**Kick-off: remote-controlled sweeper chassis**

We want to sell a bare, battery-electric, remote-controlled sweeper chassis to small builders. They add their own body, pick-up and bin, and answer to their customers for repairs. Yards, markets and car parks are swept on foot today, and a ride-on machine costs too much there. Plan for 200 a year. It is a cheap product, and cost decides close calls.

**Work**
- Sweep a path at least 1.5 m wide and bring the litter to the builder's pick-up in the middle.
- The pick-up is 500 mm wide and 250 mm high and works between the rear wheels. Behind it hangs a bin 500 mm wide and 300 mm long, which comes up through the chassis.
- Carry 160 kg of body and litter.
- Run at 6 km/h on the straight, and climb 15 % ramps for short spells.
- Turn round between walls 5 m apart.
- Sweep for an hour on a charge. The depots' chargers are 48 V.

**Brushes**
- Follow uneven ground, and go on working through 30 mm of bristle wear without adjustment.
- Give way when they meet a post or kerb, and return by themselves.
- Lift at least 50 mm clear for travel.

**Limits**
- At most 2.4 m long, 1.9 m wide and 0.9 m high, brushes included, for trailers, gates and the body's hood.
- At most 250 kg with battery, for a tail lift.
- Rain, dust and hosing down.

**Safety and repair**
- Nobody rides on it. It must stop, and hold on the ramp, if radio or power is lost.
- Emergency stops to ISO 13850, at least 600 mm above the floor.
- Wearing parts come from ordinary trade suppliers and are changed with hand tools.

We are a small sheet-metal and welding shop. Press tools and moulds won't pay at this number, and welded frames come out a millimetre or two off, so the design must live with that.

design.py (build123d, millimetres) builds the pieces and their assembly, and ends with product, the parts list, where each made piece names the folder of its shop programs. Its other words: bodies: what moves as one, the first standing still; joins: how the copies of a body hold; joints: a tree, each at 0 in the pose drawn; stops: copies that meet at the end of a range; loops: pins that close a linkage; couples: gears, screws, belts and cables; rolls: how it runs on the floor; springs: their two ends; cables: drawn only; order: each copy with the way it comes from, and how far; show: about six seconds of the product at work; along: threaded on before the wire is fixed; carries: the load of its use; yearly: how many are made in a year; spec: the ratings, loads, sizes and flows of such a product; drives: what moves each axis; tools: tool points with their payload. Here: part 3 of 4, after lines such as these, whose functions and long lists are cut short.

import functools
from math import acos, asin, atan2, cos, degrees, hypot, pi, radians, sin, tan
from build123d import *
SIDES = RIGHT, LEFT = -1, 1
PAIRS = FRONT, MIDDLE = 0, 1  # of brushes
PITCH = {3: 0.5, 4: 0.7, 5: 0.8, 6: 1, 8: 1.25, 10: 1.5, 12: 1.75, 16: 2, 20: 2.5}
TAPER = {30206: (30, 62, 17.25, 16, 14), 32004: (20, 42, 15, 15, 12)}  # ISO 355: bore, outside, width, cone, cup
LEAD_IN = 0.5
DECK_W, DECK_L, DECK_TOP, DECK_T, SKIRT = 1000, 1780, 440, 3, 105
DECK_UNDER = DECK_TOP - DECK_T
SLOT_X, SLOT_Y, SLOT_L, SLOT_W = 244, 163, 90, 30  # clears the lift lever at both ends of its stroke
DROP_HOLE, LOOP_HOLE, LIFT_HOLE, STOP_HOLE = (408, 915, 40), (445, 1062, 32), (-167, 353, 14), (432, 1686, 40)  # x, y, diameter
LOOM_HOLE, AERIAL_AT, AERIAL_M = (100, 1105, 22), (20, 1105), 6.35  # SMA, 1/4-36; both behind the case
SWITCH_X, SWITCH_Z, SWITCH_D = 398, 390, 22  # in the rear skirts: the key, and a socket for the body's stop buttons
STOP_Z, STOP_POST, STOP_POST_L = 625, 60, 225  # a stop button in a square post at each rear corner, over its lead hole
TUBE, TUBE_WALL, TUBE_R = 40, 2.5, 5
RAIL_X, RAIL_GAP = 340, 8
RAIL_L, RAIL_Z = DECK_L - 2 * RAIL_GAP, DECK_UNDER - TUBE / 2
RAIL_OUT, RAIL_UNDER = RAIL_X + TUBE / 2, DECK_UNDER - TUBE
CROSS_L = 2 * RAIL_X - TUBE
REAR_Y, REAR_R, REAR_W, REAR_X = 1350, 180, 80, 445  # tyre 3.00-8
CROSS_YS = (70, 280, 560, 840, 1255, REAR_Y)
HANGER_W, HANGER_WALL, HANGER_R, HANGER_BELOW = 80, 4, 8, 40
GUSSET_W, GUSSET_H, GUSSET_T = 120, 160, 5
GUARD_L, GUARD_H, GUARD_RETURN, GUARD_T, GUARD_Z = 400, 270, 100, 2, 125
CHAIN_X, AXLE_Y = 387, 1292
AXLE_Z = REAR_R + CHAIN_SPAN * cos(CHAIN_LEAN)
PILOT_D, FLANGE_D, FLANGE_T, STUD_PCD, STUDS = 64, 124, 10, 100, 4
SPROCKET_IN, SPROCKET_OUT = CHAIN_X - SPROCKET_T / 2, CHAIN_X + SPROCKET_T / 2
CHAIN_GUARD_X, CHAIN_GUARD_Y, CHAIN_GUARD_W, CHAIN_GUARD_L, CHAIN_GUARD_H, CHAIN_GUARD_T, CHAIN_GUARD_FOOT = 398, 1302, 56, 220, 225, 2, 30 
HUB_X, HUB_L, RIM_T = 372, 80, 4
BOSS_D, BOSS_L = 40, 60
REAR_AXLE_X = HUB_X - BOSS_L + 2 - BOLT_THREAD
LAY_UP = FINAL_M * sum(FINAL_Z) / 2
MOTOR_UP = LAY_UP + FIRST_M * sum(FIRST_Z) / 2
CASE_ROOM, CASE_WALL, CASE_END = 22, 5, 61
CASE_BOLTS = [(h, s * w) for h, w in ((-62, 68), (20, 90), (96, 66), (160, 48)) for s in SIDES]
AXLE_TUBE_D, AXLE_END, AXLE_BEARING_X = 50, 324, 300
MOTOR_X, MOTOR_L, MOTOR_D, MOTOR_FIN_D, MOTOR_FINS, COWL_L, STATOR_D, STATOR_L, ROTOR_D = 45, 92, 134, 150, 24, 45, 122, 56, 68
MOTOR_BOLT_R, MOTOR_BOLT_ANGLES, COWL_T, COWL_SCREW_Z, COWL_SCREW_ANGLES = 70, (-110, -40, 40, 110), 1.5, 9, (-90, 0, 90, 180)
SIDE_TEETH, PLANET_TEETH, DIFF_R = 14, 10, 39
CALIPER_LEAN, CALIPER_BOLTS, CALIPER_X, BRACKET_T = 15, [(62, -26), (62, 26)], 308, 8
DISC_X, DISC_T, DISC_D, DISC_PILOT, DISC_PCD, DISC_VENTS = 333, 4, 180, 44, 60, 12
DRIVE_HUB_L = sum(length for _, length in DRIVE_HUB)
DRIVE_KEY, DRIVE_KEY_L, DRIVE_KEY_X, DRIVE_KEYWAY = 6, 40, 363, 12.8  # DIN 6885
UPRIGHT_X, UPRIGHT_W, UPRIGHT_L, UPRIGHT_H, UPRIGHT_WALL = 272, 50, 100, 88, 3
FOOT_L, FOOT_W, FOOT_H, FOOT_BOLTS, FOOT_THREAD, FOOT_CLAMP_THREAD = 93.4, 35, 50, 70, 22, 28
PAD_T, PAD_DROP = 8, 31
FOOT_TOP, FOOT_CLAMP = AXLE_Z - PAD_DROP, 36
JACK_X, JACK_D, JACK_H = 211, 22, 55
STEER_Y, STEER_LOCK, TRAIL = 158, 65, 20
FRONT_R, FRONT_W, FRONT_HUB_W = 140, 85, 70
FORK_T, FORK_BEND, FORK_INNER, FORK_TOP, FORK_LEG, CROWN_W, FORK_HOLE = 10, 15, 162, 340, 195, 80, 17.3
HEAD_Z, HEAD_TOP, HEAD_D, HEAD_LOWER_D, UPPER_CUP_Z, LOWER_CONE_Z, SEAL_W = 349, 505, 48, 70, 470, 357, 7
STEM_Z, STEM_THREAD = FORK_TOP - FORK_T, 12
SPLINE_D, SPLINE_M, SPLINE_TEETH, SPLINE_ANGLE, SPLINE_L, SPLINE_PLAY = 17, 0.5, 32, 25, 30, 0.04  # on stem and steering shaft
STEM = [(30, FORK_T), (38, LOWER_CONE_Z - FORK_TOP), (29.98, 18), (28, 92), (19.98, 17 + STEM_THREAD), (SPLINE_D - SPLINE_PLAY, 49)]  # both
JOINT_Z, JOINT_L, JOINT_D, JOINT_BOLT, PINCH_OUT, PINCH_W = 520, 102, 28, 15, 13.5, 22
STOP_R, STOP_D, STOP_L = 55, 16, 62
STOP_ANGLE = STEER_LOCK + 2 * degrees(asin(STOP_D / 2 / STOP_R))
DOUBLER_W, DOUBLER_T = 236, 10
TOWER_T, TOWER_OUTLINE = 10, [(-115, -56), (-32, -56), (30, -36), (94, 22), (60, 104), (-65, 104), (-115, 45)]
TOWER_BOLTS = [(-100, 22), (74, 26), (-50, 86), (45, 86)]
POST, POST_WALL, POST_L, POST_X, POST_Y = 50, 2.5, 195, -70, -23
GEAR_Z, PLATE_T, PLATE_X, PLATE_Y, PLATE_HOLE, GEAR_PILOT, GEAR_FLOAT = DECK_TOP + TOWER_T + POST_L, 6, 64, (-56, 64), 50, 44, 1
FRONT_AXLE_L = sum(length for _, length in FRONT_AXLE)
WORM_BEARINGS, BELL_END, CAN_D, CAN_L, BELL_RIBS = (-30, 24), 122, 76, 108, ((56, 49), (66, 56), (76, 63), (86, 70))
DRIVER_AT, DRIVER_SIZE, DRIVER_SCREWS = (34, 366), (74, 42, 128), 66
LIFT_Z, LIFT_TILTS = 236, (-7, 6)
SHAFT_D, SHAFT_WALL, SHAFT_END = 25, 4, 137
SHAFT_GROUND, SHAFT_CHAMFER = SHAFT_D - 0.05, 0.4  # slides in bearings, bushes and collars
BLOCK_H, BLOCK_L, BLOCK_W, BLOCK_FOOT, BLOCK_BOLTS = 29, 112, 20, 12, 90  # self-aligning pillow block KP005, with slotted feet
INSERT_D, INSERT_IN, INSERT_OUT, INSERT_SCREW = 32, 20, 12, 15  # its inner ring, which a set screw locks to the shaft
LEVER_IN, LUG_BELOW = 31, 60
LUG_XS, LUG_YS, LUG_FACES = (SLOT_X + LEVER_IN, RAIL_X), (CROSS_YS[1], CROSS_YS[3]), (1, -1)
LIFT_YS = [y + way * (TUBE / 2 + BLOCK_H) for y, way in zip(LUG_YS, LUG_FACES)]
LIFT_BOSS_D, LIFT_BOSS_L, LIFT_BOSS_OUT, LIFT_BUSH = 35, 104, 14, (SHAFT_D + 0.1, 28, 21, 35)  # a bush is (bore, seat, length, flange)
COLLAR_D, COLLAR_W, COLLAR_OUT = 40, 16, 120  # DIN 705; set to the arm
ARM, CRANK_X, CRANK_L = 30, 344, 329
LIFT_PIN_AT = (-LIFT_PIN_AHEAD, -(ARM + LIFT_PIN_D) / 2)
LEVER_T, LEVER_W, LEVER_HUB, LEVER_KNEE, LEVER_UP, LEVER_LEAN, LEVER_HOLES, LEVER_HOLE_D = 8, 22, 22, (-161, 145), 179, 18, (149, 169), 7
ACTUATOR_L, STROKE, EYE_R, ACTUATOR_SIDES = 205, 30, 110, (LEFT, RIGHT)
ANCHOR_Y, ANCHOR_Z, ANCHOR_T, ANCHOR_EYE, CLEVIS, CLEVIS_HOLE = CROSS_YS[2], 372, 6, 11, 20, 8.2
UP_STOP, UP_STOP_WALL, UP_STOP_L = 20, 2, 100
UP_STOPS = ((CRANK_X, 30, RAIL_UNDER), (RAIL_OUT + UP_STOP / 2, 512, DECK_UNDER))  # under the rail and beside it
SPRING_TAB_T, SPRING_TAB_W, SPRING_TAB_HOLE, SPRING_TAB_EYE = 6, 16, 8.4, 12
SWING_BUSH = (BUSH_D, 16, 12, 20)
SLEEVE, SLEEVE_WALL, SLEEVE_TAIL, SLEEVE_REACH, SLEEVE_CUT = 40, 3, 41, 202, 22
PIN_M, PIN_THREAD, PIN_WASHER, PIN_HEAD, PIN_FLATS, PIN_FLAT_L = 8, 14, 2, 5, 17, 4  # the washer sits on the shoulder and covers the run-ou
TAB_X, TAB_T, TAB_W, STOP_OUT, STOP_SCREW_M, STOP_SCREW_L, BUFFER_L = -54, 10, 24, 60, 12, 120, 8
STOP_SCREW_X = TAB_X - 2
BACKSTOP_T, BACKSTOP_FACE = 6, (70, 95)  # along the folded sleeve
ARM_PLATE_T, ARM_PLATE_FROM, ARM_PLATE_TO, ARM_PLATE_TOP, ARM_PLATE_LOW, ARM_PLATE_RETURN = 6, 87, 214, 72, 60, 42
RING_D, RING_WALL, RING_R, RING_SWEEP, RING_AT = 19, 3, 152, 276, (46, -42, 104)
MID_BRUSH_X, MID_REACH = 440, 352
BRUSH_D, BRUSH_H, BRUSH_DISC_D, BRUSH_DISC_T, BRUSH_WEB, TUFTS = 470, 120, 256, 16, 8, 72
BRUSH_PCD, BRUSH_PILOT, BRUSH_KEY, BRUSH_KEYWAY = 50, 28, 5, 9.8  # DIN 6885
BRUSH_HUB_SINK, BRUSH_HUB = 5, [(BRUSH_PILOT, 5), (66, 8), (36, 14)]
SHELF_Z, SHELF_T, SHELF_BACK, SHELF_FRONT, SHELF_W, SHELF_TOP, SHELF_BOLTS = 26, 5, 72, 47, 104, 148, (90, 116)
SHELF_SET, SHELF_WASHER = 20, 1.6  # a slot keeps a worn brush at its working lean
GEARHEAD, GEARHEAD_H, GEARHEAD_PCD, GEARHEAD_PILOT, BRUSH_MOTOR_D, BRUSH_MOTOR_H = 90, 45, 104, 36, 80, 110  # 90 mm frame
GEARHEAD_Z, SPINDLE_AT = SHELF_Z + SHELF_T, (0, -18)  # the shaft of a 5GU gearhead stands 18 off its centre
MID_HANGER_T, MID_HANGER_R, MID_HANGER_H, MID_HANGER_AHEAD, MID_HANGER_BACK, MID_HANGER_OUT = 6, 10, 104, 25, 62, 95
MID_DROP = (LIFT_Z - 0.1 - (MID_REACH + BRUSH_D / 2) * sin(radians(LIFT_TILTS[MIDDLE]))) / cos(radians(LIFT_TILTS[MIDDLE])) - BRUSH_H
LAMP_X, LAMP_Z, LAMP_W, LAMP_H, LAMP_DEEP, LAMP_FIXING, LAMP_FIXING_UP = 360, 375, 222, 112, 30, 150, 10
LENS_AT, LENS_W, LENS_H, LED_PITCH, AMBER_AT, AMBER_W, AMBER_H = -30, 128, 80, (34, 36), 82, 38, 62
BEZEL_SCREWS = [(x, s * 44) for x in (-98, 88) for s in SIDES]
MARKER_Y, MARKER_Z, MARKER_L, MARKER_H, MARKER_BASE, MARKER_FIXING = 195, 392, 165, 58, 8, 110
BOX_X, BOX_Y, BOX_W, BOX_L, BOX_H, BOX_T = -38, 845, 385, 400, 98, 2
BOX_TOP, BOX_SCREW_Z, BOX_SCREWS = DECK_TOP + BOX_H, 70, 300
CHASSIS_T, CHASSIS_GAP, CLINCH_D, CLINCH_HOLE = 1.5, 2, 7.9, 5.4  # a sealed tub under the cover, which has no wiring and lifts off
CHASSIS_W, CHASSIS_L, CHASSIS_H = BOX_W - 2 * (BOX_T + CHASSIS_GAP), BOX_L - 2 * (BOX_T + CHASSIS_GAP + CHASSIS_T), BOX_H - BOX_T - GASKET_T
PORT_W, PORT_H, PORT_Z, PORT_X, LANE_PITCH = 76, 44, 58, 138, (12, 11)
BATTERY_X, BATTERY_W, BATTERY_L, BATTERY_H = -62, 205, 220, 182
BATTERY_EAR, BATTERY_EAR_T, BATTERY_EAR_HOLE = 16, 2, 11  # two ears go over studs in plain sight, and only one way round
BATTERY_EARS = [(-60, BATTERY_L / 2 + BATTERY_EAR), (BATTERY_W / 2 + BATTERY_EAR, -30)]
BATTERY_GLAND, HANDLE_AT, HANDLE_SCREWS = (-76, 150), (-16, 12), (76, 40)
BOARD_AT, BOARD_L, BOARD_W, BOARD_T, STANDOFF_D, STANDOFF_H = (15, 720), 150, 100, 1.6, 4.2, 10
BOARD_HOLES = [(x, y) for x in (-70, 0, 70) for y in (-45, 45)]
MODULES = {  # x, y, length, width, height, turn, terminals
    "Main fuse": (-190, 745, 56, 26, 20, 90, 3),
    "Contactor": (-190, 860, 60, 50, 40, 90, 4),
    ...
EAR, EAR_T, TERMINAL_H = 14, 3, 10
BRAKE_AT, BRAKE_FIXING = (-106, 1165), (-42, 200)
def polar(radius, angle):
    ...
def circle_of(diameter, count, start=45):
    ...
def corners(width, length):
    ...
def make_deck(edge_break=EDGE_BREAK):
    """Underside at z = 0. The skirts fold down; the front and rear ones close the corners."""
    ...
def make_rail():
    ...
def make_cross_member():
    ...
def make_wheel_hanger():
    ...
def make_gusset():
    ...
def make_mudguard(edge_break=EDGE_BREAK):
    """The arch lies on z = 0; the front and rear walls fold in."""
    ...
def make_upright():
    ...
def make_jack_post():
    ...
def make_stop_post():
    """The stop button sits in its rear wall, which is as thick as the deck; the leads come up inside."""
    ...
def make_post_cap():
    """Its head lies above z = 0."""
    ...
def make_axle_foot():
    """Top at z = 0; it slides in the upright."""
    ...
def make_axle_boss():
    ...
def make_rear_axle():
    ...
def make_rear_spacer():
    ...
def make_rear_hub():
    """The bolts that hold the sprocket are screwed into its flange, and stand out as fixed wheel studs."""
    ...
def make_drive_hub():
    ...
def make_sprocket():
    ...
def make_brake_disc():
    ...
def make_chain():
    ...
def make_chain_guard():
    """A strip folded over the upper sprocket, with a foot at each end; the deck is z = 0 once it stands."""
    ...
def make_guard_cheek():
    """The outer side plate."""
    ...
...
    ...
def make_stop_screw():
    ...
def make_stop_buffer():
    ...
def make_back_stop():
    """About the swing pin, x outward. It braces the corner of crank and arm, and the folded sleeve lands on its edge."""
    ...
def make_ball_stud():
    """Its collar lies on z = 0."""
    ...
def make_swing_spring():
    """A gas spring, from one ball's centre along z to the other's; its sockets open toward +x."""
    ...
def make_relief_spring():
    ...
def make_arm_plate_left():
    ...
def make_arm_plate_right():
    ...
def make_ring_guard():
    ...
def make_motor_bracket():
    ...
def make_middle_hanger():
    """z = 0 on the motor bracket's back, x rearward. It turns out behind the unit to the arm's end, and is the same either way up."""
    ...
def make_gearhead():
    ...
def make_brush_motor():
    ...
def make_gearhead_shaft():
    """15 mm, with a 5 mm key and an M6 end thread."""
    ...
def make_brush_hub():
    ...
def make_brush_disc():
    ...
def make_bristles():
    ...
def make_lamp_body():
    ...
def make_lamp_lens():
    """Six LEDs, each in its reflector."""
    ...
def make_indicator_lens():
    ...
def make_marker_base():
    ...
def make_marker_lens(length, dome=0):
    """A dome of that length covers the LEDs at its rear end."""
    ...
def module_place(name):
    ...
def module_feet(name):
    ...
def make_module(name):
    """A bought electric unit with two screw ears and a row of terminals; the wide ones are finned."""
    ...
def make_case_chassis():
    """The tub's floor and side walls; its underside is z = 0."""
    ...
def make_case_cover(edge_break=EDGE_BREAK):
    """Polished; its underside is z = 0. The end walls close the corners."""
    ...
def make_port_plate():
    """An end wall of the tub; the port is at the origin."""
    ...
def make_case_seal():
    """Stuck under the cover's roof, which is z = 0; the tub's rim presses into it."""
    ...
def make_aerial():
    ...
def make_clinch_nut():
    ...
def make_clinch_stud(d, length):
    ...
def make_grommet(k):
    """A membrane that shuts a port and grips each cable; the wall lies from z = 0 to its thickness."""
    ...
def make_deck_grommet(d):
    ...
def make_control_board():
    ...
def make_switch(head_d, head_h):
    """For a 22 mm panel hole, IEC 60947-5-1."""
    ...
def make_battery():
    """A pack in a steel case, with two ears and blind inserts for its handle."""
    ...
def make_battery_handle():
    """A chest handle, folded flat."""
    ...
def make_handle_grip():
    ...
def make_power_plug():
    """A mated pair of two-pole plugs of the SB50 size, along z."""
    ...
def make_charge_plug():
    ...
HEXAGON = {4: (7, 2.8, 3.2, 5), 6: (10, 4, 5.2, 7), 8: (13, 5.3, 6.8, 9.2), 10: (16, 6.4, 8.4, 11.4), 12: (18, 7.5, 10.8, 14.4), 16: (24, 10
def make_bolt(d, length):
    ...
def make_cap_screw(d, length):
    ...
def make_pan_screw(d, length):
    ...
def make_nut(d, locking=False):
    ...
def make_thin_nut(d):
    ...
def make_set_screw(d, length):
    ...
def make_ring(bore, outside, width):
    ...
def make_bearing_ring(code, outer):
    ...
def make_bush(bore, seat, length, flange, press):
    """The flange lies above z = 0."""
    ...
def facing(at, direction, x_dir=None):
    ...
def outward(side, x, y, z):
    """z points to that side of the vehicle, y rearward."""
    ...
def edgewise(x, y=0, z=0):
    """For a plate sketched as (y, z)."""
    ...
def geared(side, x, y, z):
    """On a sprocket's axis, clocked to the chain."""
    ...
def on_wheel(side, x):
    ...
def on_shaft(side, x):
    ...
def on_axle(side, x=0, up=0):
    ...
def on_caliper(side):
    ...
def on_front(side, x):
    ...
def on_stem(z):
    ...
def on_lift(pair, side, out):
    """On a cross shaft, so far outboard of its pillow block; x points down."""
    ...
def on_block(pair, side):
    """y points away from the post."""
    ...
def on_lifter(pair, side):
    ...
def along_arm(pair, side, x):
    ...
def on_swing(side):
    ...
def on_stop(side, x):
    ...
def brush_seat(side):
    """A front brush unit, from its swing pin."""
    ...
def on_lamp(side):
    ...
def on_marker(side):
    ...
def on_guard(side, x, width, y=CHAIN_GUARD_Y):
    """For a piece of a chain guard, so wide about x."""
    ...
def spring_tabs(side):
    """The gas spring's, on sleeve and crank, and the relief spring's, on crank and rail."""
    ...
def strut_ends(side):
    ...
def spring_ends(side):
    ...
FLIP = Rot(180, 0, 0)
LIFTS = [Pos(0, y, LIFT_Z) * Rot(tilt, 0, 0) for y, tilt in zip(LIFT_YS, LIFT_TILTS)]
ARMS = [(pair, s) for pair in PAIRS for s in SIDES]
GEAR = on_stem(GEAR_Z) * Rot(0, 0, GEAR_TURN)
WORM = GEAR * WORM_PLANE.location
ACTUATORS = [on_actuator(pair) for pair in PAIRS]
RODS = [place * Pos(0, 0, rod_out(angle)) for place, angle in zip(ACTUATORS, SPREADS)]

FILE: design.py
CLEVIS_PINS = [pin for body, end in zip(ACTUATORS, RODS) for pin in (body, end * Pos(0, 0, ACTUATOR_L))]
BRUSHES = [on_swing(s) * brush_seat(s) for s in SIDES] + [LIFTS[MIDDLE] * Pos(s * MID_BRUSH_X, -MID_REACH, -MID_DROP) * Rot(0, 0, s * 90) for s in SIDES]
SPINDLES = [unit * Pos(SPINDLE_AT) for unit in BRUSHES]
BATTERY = Pos(BATTERY_X, BOX_Y, BOX_TOP)
AERIAL = Pos(*AERIAL_AT, DECK_TOP)
PLUGS = [facing((-276, 715, 562), (-0.25, 0.1, 1), (1, -0.5, 0.3)), facing((-203, 560, 484), (0.6, 0.8, 0.4), (0.8, -0.5, -0.2))]
CHARGE_PLUG = facing((-52, 722, 684), (-0.3, 0, 1), (1, 0, 0.3))
SWITCHES = [facing((s * x, y, z), (0, 1, 0), (0, 0, 1)) for x, y, z in ((STOP_HOLE[0], STOP_HOLE[1] + STOP_POST / 2, STOP_Z), (SWITCH_X, DECK_L, SWITCH_Z)) for s in SIDES]  # the two stop buttons, the socket, the key
PORTS = [facing((BOX_X + s * PORT_X, BOX_Y + s * CHASSIS_L / 2, DECK_TOP + PORT_Z), (0, s, 0), (-s, 0, 0)) for s in SIDES]
COVER_SCREWS = [outward(s, s * BOX_X + CHASSIS_W / 2, BOX_Y + k * BOX_SCREWS / 2, DECK_TOP + BOX_SCREW_Z) for s in SIDES for k in SIDES]
MODULE_FEET = [foot for name in MODULES for foot in module_feet(name)]
MOTOR_HOLES = [polar(MOTOR_BOLT_R, angle) for angle in MOTOR_BOLT_ANGLES]
MOTOR_BOLTS = [(MOTOR_UP + x, y) for x, y in MOTOR_HOLES]
COWL_SCREWS = [on_axle(LEFT, MOTOR_X, MOTOR_UP) * plane.location for plane in cowl_screws(MOTOR_L)]
STRUT_L = (strut_ends(LEFT)[1] - strut_ends(LEFT)[0]).length
SPRING_L = round((spring_ends(LEFT)[1] - spring_ends(LEFT)[0]).length, 1)
LAMP_INSERTS = [(a * LAMP_FIXING / 2, b * LAMP_FIXING_UP) for a in SIDES for b in SIDES]
DRIVER_FEET = [(DRIVER_AT[0], DRIVER_AT[1] + s * DRIVER_SCREWS / 2) for s in SIDES]
BRAKE_FEET = [(BRAKE_AT[0] + x, BRAKE_AT[1]) for x in BRAKE_FIXING]
GUARD_FEET = [(s * CHAIN_GUARD_X, CHAIN_GUARD_Y + k * ((CHAIN_GUARD_L + CHAIN_GUARD_FOOT) / 2 + CHAIN_GUARD_T)) for s in SIDES for k in SIDES]
GUARD_SIDE = (CHAIN_GUARD_W + CHAIN_GUARD_T) / 2  # from the guard's middle to a side plate's
BOARD_FEET = [(BOARD_AT[0] + x, BOARD_AT[1] + y) for x, y in BOARD_HOLES]
HANDLE_FEET = [(HANDLE_AT[0] + x, HANDLE_AT[1] + y) for x, y in corners(*HANDLE_SCREWS)]
STUD_HOLES = circle_of(STUD_PCD, STUDS)
BLOCK_SEATS = [on_block(*arm) * facing((k * BLOCK_BOLTS / 2, BLOCK_FOOT - BLOCK_H, 0), (0, 1, 0)) for arm in ARMS for k in SIDES]
BALL_SEATS = [tab * Pos(0, SPRING_TAB_EYE) for s in SIDES for tab in spring_tabs(s)[:2]]
PIN_SHOULDERS = [on_swing(s) * FLIP * Pos(0, 0, SLEEVE / 2 + 0.3) for s in SIDES]
AXLE_BEARINGS = {  # code, places
    "Input": (6204, [on_axle(LEFT, CASE_ROOM + 6, MOTOR_UP)]),
    "Motor": (6203, [on_axle(LEFT, MOTOR_X + MOTOR_L - 12, MOTOR_UP)]),
    "Layshaft": (6203, [on_axle(s, CASE_ROOM, LAY_UP) for s in SIDES]),
    "Differential": (6207, [on_axle(s, CASE_END - 17) for s in SIDES]),
    "Half shaft": (6205, [on_axle(s, AXLE_BEARING_X) for s in SIDES]),
}
GEAR_BEARINGS = {
    "Column": (6003, [GEAR * Pos(0, 0, z) for z in (12, 60)]),
    "Worm": (6000, [WORM * Pos(0, 0, z) for z in WORM_BEARINGS]),
    "Armature": (608, [WORM * Pos(0, 0, BELL_END + CAN_L - 11)]),
}
WHEEL_BEARINGS = {
    "Rear wheel": (6205, [on_wheel(s, x) for s in SIDES for x in (HUB_X, HUB_X + HUB_L - 15)]),
    "Front wheel": (6203, [on_front(s, FRONT_HUB_W / 2 - 12) for s in SIDES]),
}


def placed(piece, places):
    return [place * piece for place in places]


def rings(name, outer):
    code, places = {**AXLE_BEARINGS, **GEAR_BEARINGS, **WHEEL_BEARINGS}[name]
    return placed(make_bearing_ring(code, outer), places)


if __name__ == "__main__":
    assembly = Compound(children=[
        Pos(0, 0, DECK_UNDER) * make_deck(),  # Deck-1
        *placed(make_rail(), [facing((s * RAIL_X, RAIL_GAP, RAIL_Z), (0, 1, 0), (s, 0, 0)) for s in SIDES]),  # Rail
        *placed(make_cross_member(), [edgewise(-CROSS_L / 2, y, RAIL_Z) for y in CROSS_YS]),  # Cross member
        *placed(make_wheel_hanger(), [Pos(s * RAIL_X, REAR_Y, REAR_R - HANGER_BELOW) for s in SIDES]),  # Wheel hanger
        *placed(make_gusset(), [facing((s * CROSS_L / 2, REAR_Y + s * GUSSET_T / 2, RAIL_UNDER), (0, -s, 0), (-s, 0, 0)) for s in SIDES]),  # Gusset
        *placed(make_axle_boss(), [on_wheel(s, HUB_X - BOSS_L) for s in SIDES]),  # Axle boss
        *placed(make_mudguard(), [facing((s * (DECK_W / 2 - DECK_T - GUARD_T), REAR_Y, GUARD_Z), (s, 0, 0), (0, s, 0)) for s in SIDES]),  # Mudguard
        *placed(make_upright(), [Pos(s * UPRIGHT_X, AXLE_Y, DECK_TOP) for s in SIDES]),  # Upright
        *placed(make_jack_post(), [Pos(s * JACK_X, AXLE_Y, DECK_TOP) for s in SIDES]),  # Jack post
        *placed(make_stop_post(), [Pos(s * STOP_HOLE[0], STOP_HOLE[1], DECK_TOP) for s in SIDES]),  # Stop post
        *placed(make_guard_sill(), [on_guard(s, CHAIN_GUARD_X - GUARD_SIDE, CHAIN_GUARD_T, AXLE_Y) for s in SIDES]),  # Guard sill
        on_stem(DECK_UNDER - DOUBLER_T) * make_head_doubler(),  # Head doubler-1
        *placed(make_stop_pin(), [on_stem(DECK_UNDER - STOP_L) * Pos(polar(STOP_R, s * STOP_ANGLE)) for s in SIDES] + [on_stem(STEM_Z) * Pos(STOP_R, 0)]),  # Stop pin
        *placed(make_lift_lug(), [Pos(s * LUG_XS[pair], LUG_YS[pair], LIFT_Z) for pair, s in ARMS]),  # Lift lug
        *placed(make_actuator_lug(), [edgewise(place.position.X - ANCHOR_T / 2, ANCHOR_Y, ANCHOR_Z) for place in ACTUATORS]),  # Actuator lug
        *placed(make_up_stop(), [Pos(s * x, y, z - UP_STOP_L) for x, y, z in UP_STOPS for s in SIDES]),  # Up stop
        Pos(BOX_X, BOX_Y, DECK_TOP) * make_case_chassis(),  # Case chassis-1
        *placed(make_port_plate(), PORTS),  # Port plate

        *placed(make_rear_hub(), [on_wheel(s, HUB_X) for s in SIDES]),  # Rear hub
        *rings("Rear wheel", False),  # Rear wheel bearing inner
        *rings("Rear wheel", True),  # Rear wheel bearing outer
        *placed(make_rear_spacer(), [on_wheel(s, HUB_X + 15) for s in SIDES]),  # Rear spacer
        *placed(make_rear_rim(), [on_wheel(s, REAR_X) for s in SIDES]),  # Rear rim
        *placed(make_tyre(REAR_R, REAR_W, 101.5, 28), [on_wheel(s, REAR_X) for s in SIDES]),  # Rear tyre

        *placed(make_sprocket(), [place(s, SPROCKET_IN) for place in (on_wheel, on_shaft) for s in SIDES]),  # Sprocket
        *placed(make_bolt(10, 35), [on_wheel(s, SPROCKET_IN) * Pos(p) * FLIP for s in SIDES for p in STUD_HOLES]),  # Wheel bolt
        *placed(make_nut(10, True), [on_wheel(s, SPROCKET_OUT + FLANGE_T + RIM_T) * Pos(p) for s in SIDES for p in STUD_HOLES]),  # Wheel nut
        *placed(make_rear_axle(), [on_wheel(s, REAR_AXLE_X) for s in SIDES]),  # Rear axle
        *placed(make_ring(21, 37, 3), [on_wheel(s, HUB_X - BOSS_L) * FLIP for s in SIDES]),  # Rear axle washer
        *placed(make_nut(20, True), [on_wheel(s, HUB_X - BOSS_L - 3) * FLIP for s in SIDES]),  # Rear axle nut
        *placed(make_chain(), [geared(LEFT, s * CHAIN_X, REAR_Y, REAR_R) for s in SIDES]),  # Chain
        *placed(make_chain_guard(), [on_guard(s, CHAIN_GUARD_X, CHAIN_GUARD_W) for s in SIDES]),  # Chain guard
        *placed(make_guard_cheek(), [on_guard(s, CHAIN_GUARD_X + GUARD_SIDE, CHAIN_GUARD_T) for s in SIDES]),  # Guard cheek
        *placed(make_guard_yoke(), [on_guard(s, CHAIN_GUARD_X - GUARD_SIDE, CHAIN_GUARD_T) for s in SIDES]),  # Guard yoke

        on_axle(LEFT) * make_gear_case(RIGHT),  # Gear case right-1
        on_axle(LEFT) * make_gear_case(LEFT),  # Gear case left-1
        *placed(make_bolt(8, 30), [on_axle(LEFT, -18) * Pos(p) * FLIP for p in CASE_BOLTS]),  # Gear case bolt
        on_axle(RIGHT) * make_axle_tube(RIGHT),  # Axle tube right-1
        on_axle(LEFT) * make_axle_tube(LEFT),  # Axle tube left-1
        on_axle(LEFT, MOTOR_X, MOTOR_UP) * make_motor_housing(),  # Motor housing-1
        *placed(make_cap_screw(8, 25), [on_axle(LEFT, MOTOR_X - 10) * Pos(p) * FLIP for p in MOTOR_BOLTS]),  # Motor bolt
        on_axle(LEFT, MOTOR_X + MOTOR_L, MOTOR_UP) * make_motor_cowl(),  # Motor cowl-1
        *placed(make_pan_screw(4, 8), COWL_SCREWS),  # Cowl screw
        on_axle(LEFT, MOTOR_X + 12, MOTOR_UP) * make_motor_stator(),  # Motor stator-1
        on_axle(LEFT, MOTOR_X + MOTOR_L - 13.6, MOTOR_UP) * make_hall_board(),  # Hall board-1
        on_axle(LEFT, 0, MOTOR_UP) * make_motor_rotor(),  # Motor rotor-1
        on_axle(LEFT, 0, LAY_UP) * make_layshaft(),  # Layshaft-1
        on_axle(LEFT) * make_differential_case(),  # Differential case-1
        *placed(make_bevel_gear(PLANET_TEETH, SIDE_TEETH, 10.1, 0), [facing((0, AXLE_Y, AXLE_Z), (0, 0, s), (1, 0, 0)) for s in SIDES]),  # Differential pinion
        *placed(make_bevel_gear(SIDE_TEETH, PLANET_TEETH, 16, 180 / SIDE_TEETH), [on_axle(s) for s in SIDES]),  # Side gear
        *placed(make_half_shaft(), [on_shaft(s, 0) for s in SIDES]),  # Half shaft
        *rings("Input", False),  # Input bearing inner
        *rings("Input", True),  # Input bearing outer
        *rings("Motor", False),  # Motor bearing inner
        *rings("Motor", True),  # Motor bearing outer
        *rings("Layshaft", False),  # Layshaft bearing inner
        *rings("Layshaft", True),  # Layshaft bearing outer
        *rings("Differential", False),  # Differential bearing inner
        *rings("Differential", True),  # Differential bearing outer
        *rings("Half shaft", False),  # Half shaft bearing inner
        *rings("Half shaft", True),  # Half shaft bearing outer
        *placed(make_ring(25.1, 52, 7), [on_axle(s, AXLE_END - 7) for s in SIDES]),  # Oil seal
        *placed(make_key(DRIVE_KEY, DRIVE_KEY_L), [on_shaft(s, DRIVE_KEY_X) * edgewise(6.5) for s in SIDES]),  # Hub key
        *placed(make_drive_hub(), [on_shaft(s, DISC_X) for s in SIDES]),  # Drive hub
        *placed(make_brake_disc(), [on_shaft(s, DISC_X) for s in SIDES]),  # Brake disc
        *placed(make_bolt(8, 20), [on_shaft(s, DISC_X) * Pos(p) * FLIP for s in SIDES for p in circle_of(DISC_PCD, STUDS)]),  # Disc bolt
        *placed(make_bolt(10, 45), [on_shaft(s, SPROCKET_IN - FLANGE_T) * Pos(p) * FLIP for s in SIDES for p in STUD_HOLES]),  # Hub stud
        *placed(make_nut(10, True), [on_shaft(s, SPROCKET_OUT) * Pos(p) for s in SIDES for p in STUD_HOLES]),  # Stud nut
        *placed(make_ring(17, 30, 3), [on_shaft(s, DISC_X + DRIVE_HUB_L) for s in SIDES] + [on_front(s, FORK_INNER / 2 + FORK_T) for s in SIDES]),  # Axle washer
        *placed(make_nut(16, True), [on_shaft(s, DISC_X + DRIVE_HUB_L + 3) for s in SIDES] + [on_front(s, FORK_INNER / 2 + FORK_T + 3) for s in SIDES]),  # Axle nut
        *placed(make_caliper(), [on_caliper(s) for s in SIDES]),  # Caliper
        *placed(make_bolt(8, 20), [on_caliper(s) * Pos(*p, -BRACKET_T) * FLIP for s in SIDES for p in CALIPER_BOLTS]),  # Caliper bolt
        *placed(make_axle_foot(), [Pos(s * UPRIGHT_X, AXLE_Y, FOOT_TOP) for s in SIDES]),  # Axle foot
        *placed(make_cap_screw(8, 25), [Pos(s * UPRIGHT_X, AXLE_Y + k * FOOT_BOLTS / 2, FOOT_TOP + PAD_T) for s in SIDES for k in SIDES]),  # Foot screw
        *placed(make_ring(10.5, 20, 2), [facing((s * UPRIGHT_X, AXLE_Y + k * UPRIGHT_L / 2, FOOT_TOP - FOOT_CLAMP), (0, k, 0)) for s in SIDES for k in SIDES]),  # Clamp washer
        *placed(make_bolt(10, 25), [facing((s * UPRIGHT_X, AXLE_Y + k * (UPRIGHT_L / 2 + 2), FOOT_TOP - FOOT_CLAMP), (0, k, 0)) for s in SIDES for k in SIDES]),  # Clamp bolt
        *placed(make_bolt(12, 60), [Pos(s * JACK_X, AXLE_Y, AXLE_Z - AXLE_TUBE_D / 2 - HEXAGON[12][1]) for s in SIDES]),  # Jack screw
        *placed(make_nut(12), [Pos(s * JACK_X, AXLE_Y, DECK_TOP + JACK_H) for s in SIDES]),  # Jack nut
        Pos(*BRAKE_AT, DECK_TOP) * make_brake_actuator(),  # Brake actuator-1
        Pos(*BRAKE_AT, DECK_TOP) * make_brake_valve(),  # Brake valve-1

        on_stem(HEAD_Z) * make_head_tube(),  # Head tube-1
        on_stem(DECK_TOP) * make_tower_flange(),  # Tower flange-1
        on_stem(DECK_TOP + TOWER_T) * Pos(POST_X, POST_Y) * make_steering_post(),  # Steering post-1
        on_stem(GEAR_Z - PLATE_T) * make_steering_plate(),  # Steering plate-1
        *placed(make_bolt(10, 25), [on_stem(DECK_TOP + TOWER_T) * Pos(p) for p in TOWER_BOLTS]),  # Tower bolt
        on_stem(STEM_Z) * make_fork(),  # Fork-1
        on_stem(STEM_Z) * make_stem(),  # Stem-1
        on_stem(LOWER_CONE_Z) * make_taper_ring(30206, False),  # Lower cone-1
        on_stem(LOWER_CONE_Z) * make_taper_ring(30206, True),  # Lower cup-1
        on_stem(UPPER_CUP_Z + TAPER[32004][2]) * FLIP * make_taper_ring(32004, False),  # Upper cone-1
        on_stem(UPPER_CUP_Z + TAPER[32004][2]) * FLIP * make_taper_ring(32004, True),  # Upper cup-1
        on_stem(UPPER_CUP_Z + TAPER[32004][2]) * make_locknut(),  # Stem locknut-1
        on_stem(HEAD_Z + LEAD_IN) * make_shaft_seal(STEM[1][0], TAPER[30206][1]),  # Lower seal-1
        on_stem(HEAD_TOP - LEAD_IN) * FLIP * make_shaft_seal(SPLINE_D, TAPER[32004][1]),  # Upper seal-1
        on_stem(JOINT_Z) * make_universal_joint(),  # Universal joint-1
        *placed(make_cap_screw(8, 25), [facing((PINCH_OUT, STEER_Y - PINCH_W / 2, JOINT_Z + z), (0, -1, 0)) for z in (JOINT_BOLT, JOINT_L - JOINT_BOLT)]),  # Pinch bolt
        on_front(LEFT, 0) * make_front_rim(),  # Front rim-1
        on_front(LEFT, 0) * make_tyre(FRONT_R, FRONT_W, 76, 22),  # Front tyre-1
        *rings("Front wheel", False),  # Front wheel bearing inner
        *rings("Front wheel", True),  # Front wheel bearing outer
        *placed(make_front_spacer(), [on_front(s, FRONT_HUB_W / 2) for s in SIDES] + [on_front(LEFT, 12 - FRONT_HUB_W / 2)]),  # Front spacer
        on_front(LEFT, -FRONT_AXLE_L / 2) * make_front_axle(),  # Front axle-1

        GEAR * make_steering_housing(),  # Steering housing-1
        GEAR * make_steering_lid(),  # Steering lid-1
        GEAR * make_steering_shaft(),  # Steering shaft-1
        GEAR * make_worm_wheel(),  # Worm wheel-1
        GEAR * Pos(0, 0, 80) * make_ring(28, 46, 14),  # Angle sensor-1
        WORM * make_worm(),  # Worm-1
        WORM * Pos(0, 0, BELL_END) * make_steering_armature(),  # Steering armature-1
        WORM * Pos(0, 0, BELL_END) * make_steering_motor(),  # Steering motor-1
        *rings("Column", False),  # Column bearing inner
        *rings("Column", True),  # Column bearing outer
        *rings("Worm", False),  # Worm bearing inner
        *rings("Worm", True),  # Worm bearing outer
        *rings("Armature", False),  # Armature bearing inner
        *rings("Armature", True),  # Armature bearing outer
        *placed(make_cap_screw(6, 16), [WORM * Pos(*p, BELL_END + 4) for p in CAN_BOLTS]),  # Steering motor screw
        *placed(make_cap_screw(8, 20), [GEAR * Pos(*p, -PLATE_T) * FLIP for p in GEAR_BOLTS]),  # Steering gear screw
        Pos(*DRIVER_AT, DECK_TOP) * make_steering_driver(),  # Steering driver-1
        *placed(make_cap_screw(6, 16), [Pos(*p, DECK_TOP + 3) for p in DRIVER_FEET] + [Pos(*p, DECK_TOP + 4) for p in BRAKE_FEET] + [Pos(*p, DECK_TOP + CHAIN_GUARD_T) for p in GUARD_FEET]),  # Deck screw
        *placed(make_nut(6, True), [Pos(*p, DECK_UNDER) * FLIP for p in DRIVER_FEET + BRAKE_FEET + GUARD_FEET]),  # Deck nut

        LIFTS[FRONT] * edgewise(-LUG_XS[FRONT] - SHAFT_END) * make_tie_tube(),  # Tie tube-1
        LIFTS[MIDDLE] * edgewise(-LUG_XS[MIDDLE] - SHAFT_END) * make_middle_shaft(),  # Middle shaft-1
        edgewise(SLOT_X - LEVER_T / 2, LIFT_YS[FRONT], LIFT_Z) * make_lift_lever(),  # Lift lever-1
        *placed(make_lifter(), [on_lifter(*arm) for arm in ARMS if arm != (FRONT, LEFT)]),  # Lifter
        *placed(make_lift_pin(), [LIFTS[pair] * outward(s, LUG_XS[pair] - LEVER_IN - LEVER_T / 2, *LIFT_PIN_AT) for pair, s in ARMS]),  # Lift pin
        *placed(make_pillow_block(), [on_block(*arm) for arm in ARMS]),  # Pillow block
        *placed(make_pillow_block_ring(), [on_lift(*arm, 0) for arm in ARMS]),  # Pillow block ring
        *placed(make_set_screw(5, 5), [on_lift(*arm, -INSERT_SCREW) * edgewise(SHAFT_GROUND / 2 + 5) for arm in ARMS]),  # Ring screw
        *placed(make_ring(8.4, 16, SHELF_WASHER), BLOCK_SEATS),  # Block washer
        *placed(make_bolt(8, 65), [seat * Pos(0, 0, SHELF_WASHER) for seat in BLOCK_SEATS]),  # Block bolt
        *placed(make_nut(8, True), [seat * Pos(0, 0, -BLOCK_FOOT - TUBE) * FLIP for seat in BLOCK_SEATS]),  # Block nut
        *placed(make_set_collar(), [on_lift(*arm, COLLAR_OUT) for arm in ARMS]),  # Set collar
        *placed(make_set_screw(8, 8), [on_lift(*arm, COLLAR_OUT + COLLAR_W / 2) * edgewise(SHAFT_GROUND / 2 + 8) for arm in ARMS]),  # Collar screw
        *placed(make_tube_cap(), [on_lift(*arm, SHAFT_END) for arm in ARMS]),  # Tube cap
        *placed(make_actuator_body(), ACTUATORS),  # Lift actuator
        *placed(make_actuator_rod(), RODS),  # Actuator rod
        *placed(make_cap_screw(8, 35), [pin * outward(RIGHT, CLEVIS / 2, 0, 0) for pin in CLEVIS_PINS]),  # Clevis bolt
        *placed(make_nut(8, True), [pin * outward(LEFT, CLEVIS / 2, 0, 0) for pin in CLEVIS_PINS]),  # Clevis nut

        *placed(make_lift_boss(), [on_lift(*arm, LIFT_BOSS_OUT) for arm in ARMS]),  # Lift boss
        *placed(make_bush(*LIFT_BUSH, 0.09), [on_lift(*arm, LIFT_BOSS_OUT) * end for arm in ARMS for end in (FLIP, Pos(0, 0, LIFT_BOSS_L))]),  # Lift bush
        *placed(make_crank(), [along_arm(FRONT, s, CRANK_X) for s in SIDES]),  # Crank
        *placed(make_arm_tube(), [on_swing(s) * outward(s, 0, 0, 0) for s in SIDES]),  # Arm tube
        *placed(make_swing_boss(), [on_swing(s) * Pos(0, 0, -ARM / 2) for s in SIDES]),  # Swing boss
        *placed(make_back_stop(), [on_swing(s) * facing((0, 0, -s * BACKSTOP_T / 2), (0, 0, s), (s, 0, 0)) for s in SIDES]),  # Back stop
        *placed(make_spring_tab(), [tab for s in SIDES for tab in spring_tabs(s)]),  # Spring tab
        *placed(make_stop_tab(), [on_stop(s, TAB_X) for s in SIDES]),  # Stop tab
        *placed(make_stop_screw(), [on_stop(s, STOP_SCREW_X) for s in SIDES]),  # Stop screw
        *placed(make_stop_buffer(), [on_stop(s, STOP_SCREW_X + STOP_SCREW_L) for s in SIDES]),  # Stop buffer
        *placed(make_thin_nut(STOP_SCREW_M), [on_stop(s, TAB_X + TAB_T) for s in SIDES]),  # Stop nut
        *placed(make_stop_lug(), [on_stop(s, STOP_SCREW_X + STOP_SCREW_L + BUFFER_L) for s in SIDES]),  # Stop lug
        *placed(make_bush(*SWING_BUSH, 0.04), [on_swing(s) * turn * Pos(0, 0, ARM / 2) for s in SIDES for turn in (FLIP, Rot())]),  # Bush
        *placed(make_swing_pin(), [on_swing(s) * Pos(0, 0, -SLEEVE / 2 - 0.3 - PIN_THREAD) for s in SIDES]),  # Swing pin
        *placed(make_ring(8.4, 24, PIN_WASHER), PIN_SHOULDERS),  # Pin washer
        *placed(make_nut(PIN_M, True), [place * Pos(0, 0, PIN_WASHER) for place in PIN_SHOULDERS]),  # Pin nut
        *placed(make_sleeve(), [on_swing(s) * outward(s, 0, 0, 0) for s in SIDES]),  # Sleeve
        on_swing(RIGHT) * make_arm_plate_right(),  # Arm plate right-1
        on_swing(LEFT) * make_arm_plate_left(),  # Arm plate left-1
        *placed(make_ring_guard(), [BRUSHES[k] * facing((s * RING_AT[0], *RING_AT[1:]), (0, 0, -s), (0, 1, 0)) for k, s in enumerate(SIDES)]),  # Ring guard
        *placed(make_ball_stud(), [seat * FLIP for seat in BALL_SEATS]),  # Ball stud
        *placed(make_nut(8, True), [seat * Pos(0, 0, SPRING_TAB_T) for seat in BALL_SEATS]),  # Ball nut
        *placed(make_swing_spring(), [facing(b, a - b, LIFTS[FRONT].z_axis.direction) for a, b in map(strut_ends, SIDES)]),  # Swing spring
        *placed(make_relief_spring(), [facing(a, b - a, (1, 0, 0)) for a, b in map(spring_ends, SIDES)]),  # Relief spring

        *placed(make_middle_arm(), [along_arm(MIDDLE, s, MID_BRUSH_X) for s in SIDES]),  # Middle arm
        *placed(make_middle_hanger(), [unit * facing((0, SHELF_BACK, SHELF_BOLTS[0]), (0, 1, 0), (s, 0, 0)) for unit, s in zip(BRUSHES[2:], SIDES)]),  # Middle hanger
        *placed(make_motor_bracket(), BRUSHES),  # Motor bracket
        *placed(make_ring(8.4, 16, SHELF_WASHER), [unit * facing((0, SHELF_BACK - SHELF_T, z), (0, -1, 0)) for unit in BRUSHES for z in SHELF_BOLTS]),  # Bracket washer
        *placed(make_bolt(8, 25), [unit * facing((0, SHELF_BACK - SHELF_T - SHELF_WASHER, z), (0, -1, 0)) for unit in BRUSHES for z in SHELF_BOLTS]),  # Bracket bolt
        *placed(make_nut(8, True), [unit * facing((0, SHELF_BACK + t, z), (0, 1, 0)) for unit, t in zip(BRUSHES, 2 * [ARM_PLATE_T] + 2 * [MID_HANGER_T]) for z in SHELF_BOLTS]),  # Bracket nut
        *placed(make_gearhead(), [unit * Pos(0, 0, GEARHEAD_Z) for unit in BRUSHES]),  # Gearhead
        *placed(make_brush_motor(), [unit * Pos(0, 0, GEARHEAD_Z + GEARHEAD_H) for unit in BRUSHES]),  # Brush motor
        *placed(make_gearhead_shaft(), SPINDLES),  # Gearhead shaft
        *placed(make_cap_screw(6, 60), [unit * Pos(*p, GEARHEAD_Z + GEARHEAD_H) for unit in BRUSHES for p in circle_of(GEARHEAD_PCD, 4)]),  # Gearhead screw
        *placed(make_nut(6, True), [unit * Pos(*p, SHELF_Z) * FLIP for unit in BRUSHES for p in circle_of(GEARHEAD_PCD, 4)]),  # Gearhead nut
        *placed(make_brush_hub(), [unit * Pos(0, 0, -BRUSH_HUB_SINK) for unit in SPINDLES]),  # Brush hub
        *placed(make_ring(6.6, 22, 2), [unit * Pos(0, 0, -BRUSH_HUB_SINK - 2) for unit in SPINDLES]),  # Hub washer
        *placed(make_cap_screw(6, 16), [unit * Pos(0, 0, -BRUSH_HUB_SINK - 2) * FLIP for unit in SPINDLES]),  # Hub screw
        *placed(make_brush_disc(), SPINDLES),  # Brush disc
        *placed(make_bristles(), SPINDLES),  # Bristles
        *placed(make_ring(6.4, 12, 1.6), [unit * Pos(*p, -BRUSH_WEB) * FLIP for unit in SPINDLES for p in circle_of(BRUSH_PCD, 3, 60)]),  # Brush washer
        *placed(make_bolt(6, 16), [unit * Pos(*p, -BRUSH_WEB - 1.6) * FLIP for unit in SPINDLES for p in circle_of(BRUSH_PCD, 3, 60)]),  # Brush bolt

        *placed(make_lamp_body(), [on_lamp(s) for s in SIDES]),  # Head lamp
        *placed(make_lamp_lens(), [on_lamp(s) * Pos(LENS_AT, 0) for s in SIDES]),  # Head lamp lens
        *placed(make_indicator_lens(), [on_lamp(s) * Pos(AMBER_AT, 0) for s in SIDES]),  # Indicator lens
        *placed(make_pan_screw(4, 10), [on_lamp(s) * Pos(*p, LAMP_DEEP) for s in SIDES for p in BEZEL_SCREWS]),  # Bezel screw
        *placed(make_cap_screw(6, 12), [on_lamp(s) * Pos(k * LAMP_FIXING / 2, s * LAMP_FIXING_UP, -DECK_T) * FLIP for s in SIDES for k in SIDES]),  # Lamp screw
        *placed(make_marker_base(), [on_marker(s) for s in SIDES]),  # Marker lamp
        *placed(make_marker_lens(96, 56), [on_marker(s) * Pos(-30, 0, MARKER_BASE) for s in SIDES]),  # Marker red lens
        *placed(make_marker_lens(60), [on_marker(s) * Pos(48, 0, MARKER_BASE) for s in SIDES]),  # Marker amber lens
        *placed(make_pan_screw(5, 10), [on_marker(s) * Pos(k * MARKER_FIXING / 2, 0, -DECK_T) * FLIP for s in SIDES for k in SIDES]),  # Marker screw

        module_place("Main fuse") * make_module("Main fuse"),  # Main fuse-1
        module_place("Contactor") * make_module("Contactor"),  # Contactor-1
        module_place("Traction controller") * make_module("Traction controller"),  # Traction controller-1
        module_place("Drive converter") * make_module("Drive converter"),  # Drive converter-1
        module_place("Control converter") * make_module("Control converter"),  # Control converter-1
        module_place("Precharge relay") * make_module("Precharge relay"),  # Precharge relay-1
        module_place("Branch fuses") * make_module("Branch fuses"),  # Branch fuses-1
        module_place("Front brush driver") * make_module("Front brush driver"),  # Front brush driver-1
        module_place("Middle brush driver") * make_module("Middle brush driver"),  # Middle brush driver-1
        module_place("Receiver") * make_module("Receiver"),  # Receiver-1
        *placed(make_clinch_stud(4, 12), [foot * Pos(0, 0, -EAR_T - CHASSIS_T) for foot in MODULE_FEET]),  # Module stud
        *placed(make_nut(4, True), MODULE_FEET),  # Module nut
        *placed(make_ring(3, STANDOFF_D, STANDOFF_H), [Pos(*p, DECK_TOP) for p in BOARD_FEET]),  # Standoff
        Pos(*BOARD_AT, DECK_TOP + STANDOFF_H) * make_control_board(),  # Control board-1
        *placed(make_pan_screw(3, 6), [Pos(*p, DECK_TOP + STANDOFF_H + BOARD_T) for p in BOARD_FEET]),  # Board screw
        Pos(BOX_X, BOX_Y, BOX_TOP - BOX_T) * make_case_seal(),  # Case seal-1
        Pos(BOX_X, BOX_Y, BOX_TOP - BOX_T) * make_case_cover(),  # Case cover-1
        *placed(make_clinch_nut(), COVER_SCREWS),  # Cover nut
        *placed(make_pan_screw(4, 8), [place * Pos(0, 0, CHASSIS_GAP + BOX_T) for place in COVER_SCREWS]),  # Cover screw
        PORTS[0] * make_grommet(0),  # Grommet-1
        PORTS[1] * make_grommet(1),  # Rear grommet-1
        Pos(*LIFT_HOLE[:2], DECK_UNDER) * make_deck_grommet(LIFT_HOLE[2]),  # Deck grommet-1
        Pos(*LOOM_HOLE[:2], DECK_UNDER) * make_deck_grommet(LOOM_HOLE[2]),  # Loom grommet-1
        *placed(make_switch(40, 26), SWITCHES[:2]),  # Stop button
        SWITCHES[2] * make_switch(26, 20),  # Stop socket-1
        SWITCHES[3] * make_switch(20, 22),  # Key switch-1
        *placed(make_ring(SWITCH_D, 30, 6), [place * Pos(0, 0, -DECK_T) * FLIP for place in SWITCHES]),  # Switch nut
        *placed(make_post_cap(), [Pos(s * STOP_HOLE[0], STOP_HOLE[1], DECK_TOP + STOP_POST_L) for s in SIDES]),  # Post cap
        BATTERY * make_battery(),  # Battery-1
        BATTERY * Pos(*HANDLE_AT, BATTERY_H) * make_battery_handle(),  # Battery handle-1
        BATTERY * Pos(*HANDLE_AT, BATTERY_H) * Pos(0, 39.5) * make_handle_grip(),  # Handle grip-1
        *placed(make_pan_screw(4, 8), [BATTERY * Pos(*p, BATTERY_H + 2) for p in HANDLE_FEET]),  # Handle screw
        *placed(make_clinch_stud(6, 16), [BATTERY * Pos(*p, -BOX_T) for p in BATTERY_EARS]),  # Battery stud
        *placed(make_ring(6.6, 22, 2), [BATTERY * Pos(*p, BATTERY_EAR_T) for p in BATTERY_EARS]),  # Battery washer
        *placed(make_nut(6, True), [BATTERY * Pos(*p, BATTERY_EAR_T + 2) for p in BATTERY_EARS]),  # Battery nut

        AERIAL * make_aerial(),  # Aerial-1
        AERIAL * Pos(0, 0, -DECK_T) * FLIP * make_ring(AERIAL_M, 9, 2),  # Aerial nut-1
        *placed(make_power_plug(), PLUGS),  # Power plug
        CHARGE_PLUG * make_charge_plug(),  # Charge plug-1
    ])


# The product

GREY, BLACK, ZINC, ALLOY, STEEL, RUBBER = "#66737c paint", "black paint", "zinc steel", "aluminium", "steel", "black rubber"
AXLE = "tricycle differential axle gearbox 30:1 with brushless motor 48 V 800 W and Hall sensors"
STEERING = "column power steering worm gearbox 18:1 with motor 12 V 360 W (3.3 N m at 60 A) and absolute angle sensor"
GEAR_MOTOR = "DC gear motor 48 V 120 W, 25:1, 90 mm frame 5GU"
ACTUATOR_UNIT = "linear actuator 12 V 36 W, 750 N, 30 mm stroke, with limit switches"
BRUSH_DRIVER = "two-channel DC motor driver 48 V 2 x 6 A with soft start, current limit, overload trip and fault output"
BRAKE = "spring-applied electro-hydraulic brake actuator 12 V 24 W"
BRUSH, LAMP, MARKER = "sweeper side brush 470, polypropylene", "LED head lamp with indicator 12 V 9 W", "LED side marker lamp 12 V 2 W"
BATTERY_UNIT = "lithium battery 48 V 30 Ah in a steel case, with 100 A protection board, thermistor, 100 A fuse, and a charging lead behind a 5 A fuse and a diode"
PILLOW_BLOCK, STOP_SCREW = "self-aligning pillow block bearing KP005", "stop screw M12 x 120 with rubber buffer"
HAND, PAIR = {RIGHT: "right", LEFT: "left"}, ("front", "middle")
UP, DOWN, FORWARD, BACK = (0, 0, 1), (0, 0, -1), (0, -1, 0), (0, 1, 0)
UNITS = [f"{HAND[s]} {PAIR[pair]} brush" for pair, s in ARMS]
SHAFTS, LIFTERS, ARM_TUBES = ["Tie tube-1", "Middle shaft-1"], ["Lifter-1", "Lift lever-1", "Lifter-2", "Lifter-3"], ["Crank-1", "Crank-2", "Middle arm-1", "Middle arm-2"]


def copies(name, count, group=0):
    """The names of one run of count copies."""
    return [f"{name}-{group * count + k + 1}" for k in range(count)]


def each(k, *names):
    return [f"{name}-{k + 1}" for name in names]


def axis_of(place, direction=UP):
    return tuple((place * Pos(direction)).position - place.position)


def made(name, finish, material="mild steel S235", **more):
    return {name: {"folder": name.lower().replace(" ", "_"), "material": material, "finish": finish, **more}}


def bought(name, unit, finish=None, grams=None, **more):
    return {name: {"bought": unit, **({"finish": finish, "grams": grams} if finish else {}), **more}}


def thread(d, ends, male=False, pitch=None):
    return [{"male": male, "d": d, "pitch": pitch or PITCH[d], "from": list(a), "to": list(b)} for a, b in ends]


def tapped(d, z0, z1, at=((0, 0),), plane=Plane.XY, **more):
    return thread(d, [[plane.from_local_coords((x, y, z)) for z in (z0, z1)] for x, y in at], **more)


def bearings(table, unit=None):
    return {f"{name} bearing {ring}": {"bought": unit, "finish": STEEL, "material": "bearing steel 100Cr6"} if unit else {"bought": f"BEARING {code}-2RS"}
            for name, (code, _) in table.items() for ring in ("inner", "outer")}


def ring_copies(table, ring):
    return [copy for name, (_, places) in table.items() for copy in copies(f"{name} bearing {ring}", len(places))]


pieces = {}
for name in ("Deck", "Rail", "Cross member", "Gusset", "Mudguard", "Upright", "Jack post", "Head doubler", "Stop pin", "Lift lug", "Actuator lug", "Up stop", "Case chassis", "Axle boss",
             "Lift boss", "Port plate", "Swing boss", "Spring tab", "Back stop", "Sleeve", "Arm plate right", "Arm plate left", "Motor bracket",
             "Stop post", "Chain guard", "Guard cheek", "Guard yoke", "Guard sill"):
    pieces |= made(name, GREY)
for name in ("Wheel hanger", "Crank", "Arm tube", "Stop tab", "Stop lug", "Ring guard", "Middle arm", "Middle hanger"):
    pieces |= made(name, GREY, "structural steel S355")
for name in ("Tie tube", "Middle shaft", "Lift lever", "Lifter", "Lift pin"):
    pieces |= made(name, "brass", "structural steel S355")
for name in ("Head tube", "Tower flange", "Steering post", "Steering plate"):
    pieces |= made(name, "#55524e paint")
for name in ("Rear hub", "Drive hub", "Front axle", "Rear axle", "Swing pin"):
    pieces |= made(name, ZINC, "steel C45")
for name in ("Rear spacer", "Front spacer"):
    pieces |= made(name, ZINC)
for name, size in {"Wheel bolt": "ISO4017 M10x35", "Wheel nut": "ISO7040 M10", "Rear axle washer": "ISO7089 M20", "Rear axle nut": "ISO7040 M20", "Gear case bolt": "ISO4017 M8x30",
                   "Motor bolt": "ISO4762 M8x25", "Disc bolt": "ISO4017 M8x20", "Hub stud": "ISO4017 M10x45", "Stud nut": "ISO7040 M10", "Axle washer": "ISO7089 M16", "Axle nut": "ISO7040 M16",
                   "Caliper bolt": "ISO4017 M8x20", "Foot screw": "ISO4762 M8x25", "Clamp washer": "ISO7089 M10", "Clamp bolt": "ISO4017 M10x25", "Jack screw": "ISO4017 M12x60", "Jack nut": "ISO4032 M12",
                   "Block bolt": "ISO4017 M8x65", "Block washer": "ISO7089 M8", "Block nut": "ISO7040 M8", "Collar screw": "ISO4026 M8x8", "Ring screw": "ISO4026 M5x5", "Ball nut": "ISO7040 M8", "Stop nut": "ISO4035 M12",
                   "Handle screw": "ISO7045 M4x8", "Cowl screw": "ISO7045 M4x8", "Module stud": "STUD M4x12", "Standoff": "STANDOFF M3x10", "Cover nut": "CLINCH M4",
                   "Tower bolt": "ISO4017 M10x25", "Pinch bolt": "ISO4762 M8x25", "Steering motor screw": "ISO4762 M6x16", "Steering gear screw": "ISO4762 M8x20",
                   "Deck screw": "ISO4762 M6x16", "Pin nut": "ISO7040 M8", "Clevis bolt": "ISO4762 M8x35", "Clevis nut": "ISO7040 M8", "Bracket bolt": "ISO4017 M8x25",
                   "Bracket washer": "ISO7089 M8", "Bracket nut": "ISO7040 M8", "Brush washer": "ISO7089 M6", "Deck nut": "ISO7040 M6", "Battery nut": "ISO7040 M6",
                   "Gearhead screw": "ISO4762 M6x60", "Gearhead nut": "ISO7040 M6", "Hub screw": "ISO4762 M6x16", "Brush bolt": "ISO4017 M6x16", "Bezel screw": "ISO7045 M4x10",
                   "Lamp screw": "ISO4762 M6x12", "Marker screw": "ISO7045 M5x10", "Module nut": "ISO10511 M4", "Board screw": "ISO7045 M3x6", "Cover screw": "ISO7045 M4x8",
                   "Battery stud": "STUD M6x16"}.items():
    pieces |= bought(name, size)
pieces |= {
    **made("Fork", BLACK, "structural steel S355"), **made("Stem", BLACK, "alloy steel 42CrMo4"),
    **made("Sprocket", "blackened steel", "steel C45"),
    **made("Brake disc", "stainless steel", "stainless steel 420"),
    **made("Axle foot", ALLOY, "aluminium 6061-T6"),
    **made("Brush hub", "brass", "free-cutting steel 11SMnPb30"),
    **made("Relief spring", ZINC, "spring steel"),
    **made("Case cover", "chrome", "stainless steel 304"),
    **made("Control board", "green plastic", "FR4"),
    **bearings(WHEEL_BEARINGS), **bearings(AXLE_BEARINGS, AXLE), **bearings(GEAR_BEARINGS, STEERING),
    **bought("Rear rim", "wheel with solid tyre 3.00-8", BLACK, 1200), **bought("Rear tyre", "wheel with solid tyre 3.00-8", RUBBER, 3600, material="rubber NR"),
    **bought("Front rim", "wheel with solid tyre 280 x 85", BLACK, 1100), **bought("Front tyre", "wheel with solid tyre 280 x 85", "#3a3a38 rubber", 2600, material="rubber NR"),
    **bought("Chain", "roller chain 428, 100 links", "blackened steel", 890, material=STEEL),
    **bought("Gear case right", AXLE, BLACK, 1150, material=ALLOY),
    **bought("Gear case left", AXLE, BLACK, 1550, material=ALLOY, threads=tapped(8, 0, 18, CASE_BOLTS)),
    **bought("Axle tube right", AXLE, BLACK, 2100, material=STEEL), **bought("Axle tube left", AXLE, BLACK, 2100, material=STEEL),
    **bought("Motor housing", AXLE, BLACK, 1200, material=ALLOY, threads=tapped(8, 0, 20, MOTOR_HOLES) + [hole for plane in cowl_screws(MOTOR_L) for hole in tapped(4, -COWL_T, -14, plane=plane)]),
    **bought("Motor cowl", AXLE, BLACK, 120, material="PP"),
    **bought("Motor stator", AXLE, "copper", 3100), **bought("Hall board", AXLE, "green plastic", 20), **bought("Motor rotor", AXLE, STEEL, 1800),
    **bought("Layshaft", AXLE, STEEL, 900), **bought("Differential case", AXLE, STEEL, 2900), **bought("Differential pinion", AXLE, STEEL, 20), **bought("Side gear", AXLE, STEEL, 90),
    **bought("Half shaft", AXLE, STEEL, 1150, threads=tapped(16, DISC_X + DRIVE_HUB_L + 26, DISC_X + DRIVE_HUB_L - 2, male=True)),
    **bought("Oil seal", AXLE, RUBBER, 18, material="rubber NBR"),
    **bought("Hub key", "parallel key DIN 6885 A 6 x 6 x 40", STEEL, 11),
    **bought("Caliper", "hydraulic brake caliper for a 180 x 4 disc", ALLOY, 520, threads=tapped(8, 0, 14, CALIPER_BOLTS)),
    **bought("Brake actuator", BRAKE, BLACK, 1200), **bought("Brake valve", BRAKE, ALLOY, 220),
    **bought("Lower cone", "taper roller bearing 30206", STEEL, 150), **bought("Lower cup", "taper roller bearing 30206", STEEL, 80),
    **bought("Upper cone", "taper roller bearing 32004", STEEL, 65), **bought("Upper cup", "taper roller bearing 32004", STEEL, 35),
    **bought("Stem locknut", "self-locking slotted nut GUK M20 x 1", STEEL, 25, threads=tapped(20, 0, 6, pitch=1)),
    **bought("Lower seal", "radial shaft seal 38 x 62 x 7", RUBBER, 22, material="rubber NBR"), **bought("Upper seal", "radial shaft seal 17 x 42 x 7", RUBBER, 12, material="rubber NBR"),
    **bought("Universal joint", "steering universal joint with two 17 x 32 splined pinch yokes", STEEL, 420,
             threads=tapped(8, -1, -PINCH_W / 2, [(PINCH_OUT, z) for z in (JOINT_BOLT, JOINT_L - JOINT_BOLT)], Plane.XZ)),
    **bought("Steering housing", STEERING, ALLOY, 1250, threads=tapped(8, 0, 18, GEAR_BOLTS) + tapped(6, BELL_END, BELL_END - 14, CAN_BOLTS, WORM_PLANE)),
    **bought("Steering lid", STEERING, "#303030 paint", 180, material=ALLOY), **bought("Steering shaft", STEERING, STEEL, 480), **bought("Worm wheel", STEERING, "white plastic", 40, material="PA6"),
    **bought("Angle sensor", STEERING, "black plastic", 30), **bought("Worm", STEERING, STEEL, 110), **bought("Steering armature", STEERING, "copper", 850),
    **bought("Steering motor", STEERING, BLACK, 1000, material=STEEL),
    **bought("Steering driver", "H-bridge motor driver 12 V 80 A with current limit and thermal cut-back", "#5a5a5c paint", 480, material=ALLOY),
    **bought("Bush", "sintered bronze flanged bush 12 x 16 x 12", "bronze", 10, material="sintered bronze"),
    **bought("Lift actuator", ACTUATOR_UNIT, ALLOY, 750), **bought("Actuator rod", ACTUATOR_UNIT, STEEL, 150),
    **bought("Lift bush", "plastic flanged bush 25 x 28 x 21", "#3c3c3c plastic", 5, material="acetal (POM)"),
    **bought("Pillow block", PILLOW_BLOCK, ZINC, 200), **bought("Pillow block ring", PILLOW_BLOCK, STEEL, 70, threads=tapped(5, INSERT_D / 2, SHAFT_D / 2, [(0, -INSERT_SCREW)], Plane.YZ)),
    **bought("Set collar", "set collar DIN 705 A 25", ZINC, 90, threads=tapped(8, COLLAR_D / 2, SHAFT_D / 2, [(0, COLLAR_W / 2)], Plane.YZ)),
    **bought("Tube cap", "ribbed plastic end plug for a 25 x 4 tube", "black plastic", 3, material="LDPE"),
    **bought("Post cap", "ribbed plastic end plug for a 60 x 60 x 3 tube", "black plastic", 20, material="LDPE"),
    **bought("Swing spring", "gas spring 400 N, 245 long, 80 stroke, damped on its way out, with ball sockets", BLACK, 190, material=STEEL),
    **bought("Ball stud", "ball stud DIN 71803 C 13, M8", ZINC, 20, threads=tapped(8, -16, 0, male=True)),
    **bought("Stop screw", STOP_SCREW, "brass", 90, material=STEEL, threads=tapped(STOP_SCREW_M, 0, STOP_SCREW_L, male=True)),
    **bought("Stop buffer", STOP_SCREW, RUBBER, 2, material="rubber NBR"),
    **bought("Gearhead", GEAR_MOTOR, "#2c3238 paint", 1100, material=ALLOY), **bought("Brush motor", GEAR_MOTOR, "#2c3238 paint", 1800, material=STEEL),
    **bought("Gearhead shaft", GEAR_MOTOR, STEEL, 100, threads=tapped(6, 1 - BRUSH_HUB_SINK, 16)),
    **bought("Pin washer", "large washer ISO 7093 M8", ZINC, 6), **bought("Hub washer", "large washer ISO 7094 M6", ZINC, 5), **bought("Battery washer", "large washer ISO 7094 M6", ZINC, 5),
    **bought("Brush disc", BRUSH, "#565c60 plastic", 600, material="PP"), **bought("Bristles", BRUSH, "#1e2024 plastic", 650, material="PP"),
    **bought("Head lamp", LAMP, "black plastic", 330, threads=tapped(6, 0, 12, LAMP_INSERTS) + tapped(4, LAMP_DEEP, LAMP_DEEP - 12, BEZEL_SCREWS)),
    **bought("Head lamp lens", LAMP, "#e4e6ea plastic", 90), **bought("Indicator lens", LAMP, "#f08a10 plastic", 20),
    **bought("Marker lamp", MARKER, "white plastic", 70, threads=tapped(5, 0, MARKER_BASE, [(s * MARKER_FIXING / 2, 0) for s in SIDES])),
    **bought("Marker red lens", MARKER, "#d03c14 plastic", 25), **bought("Marker amber lens", MARKER, "#f07810 plastic", 15),
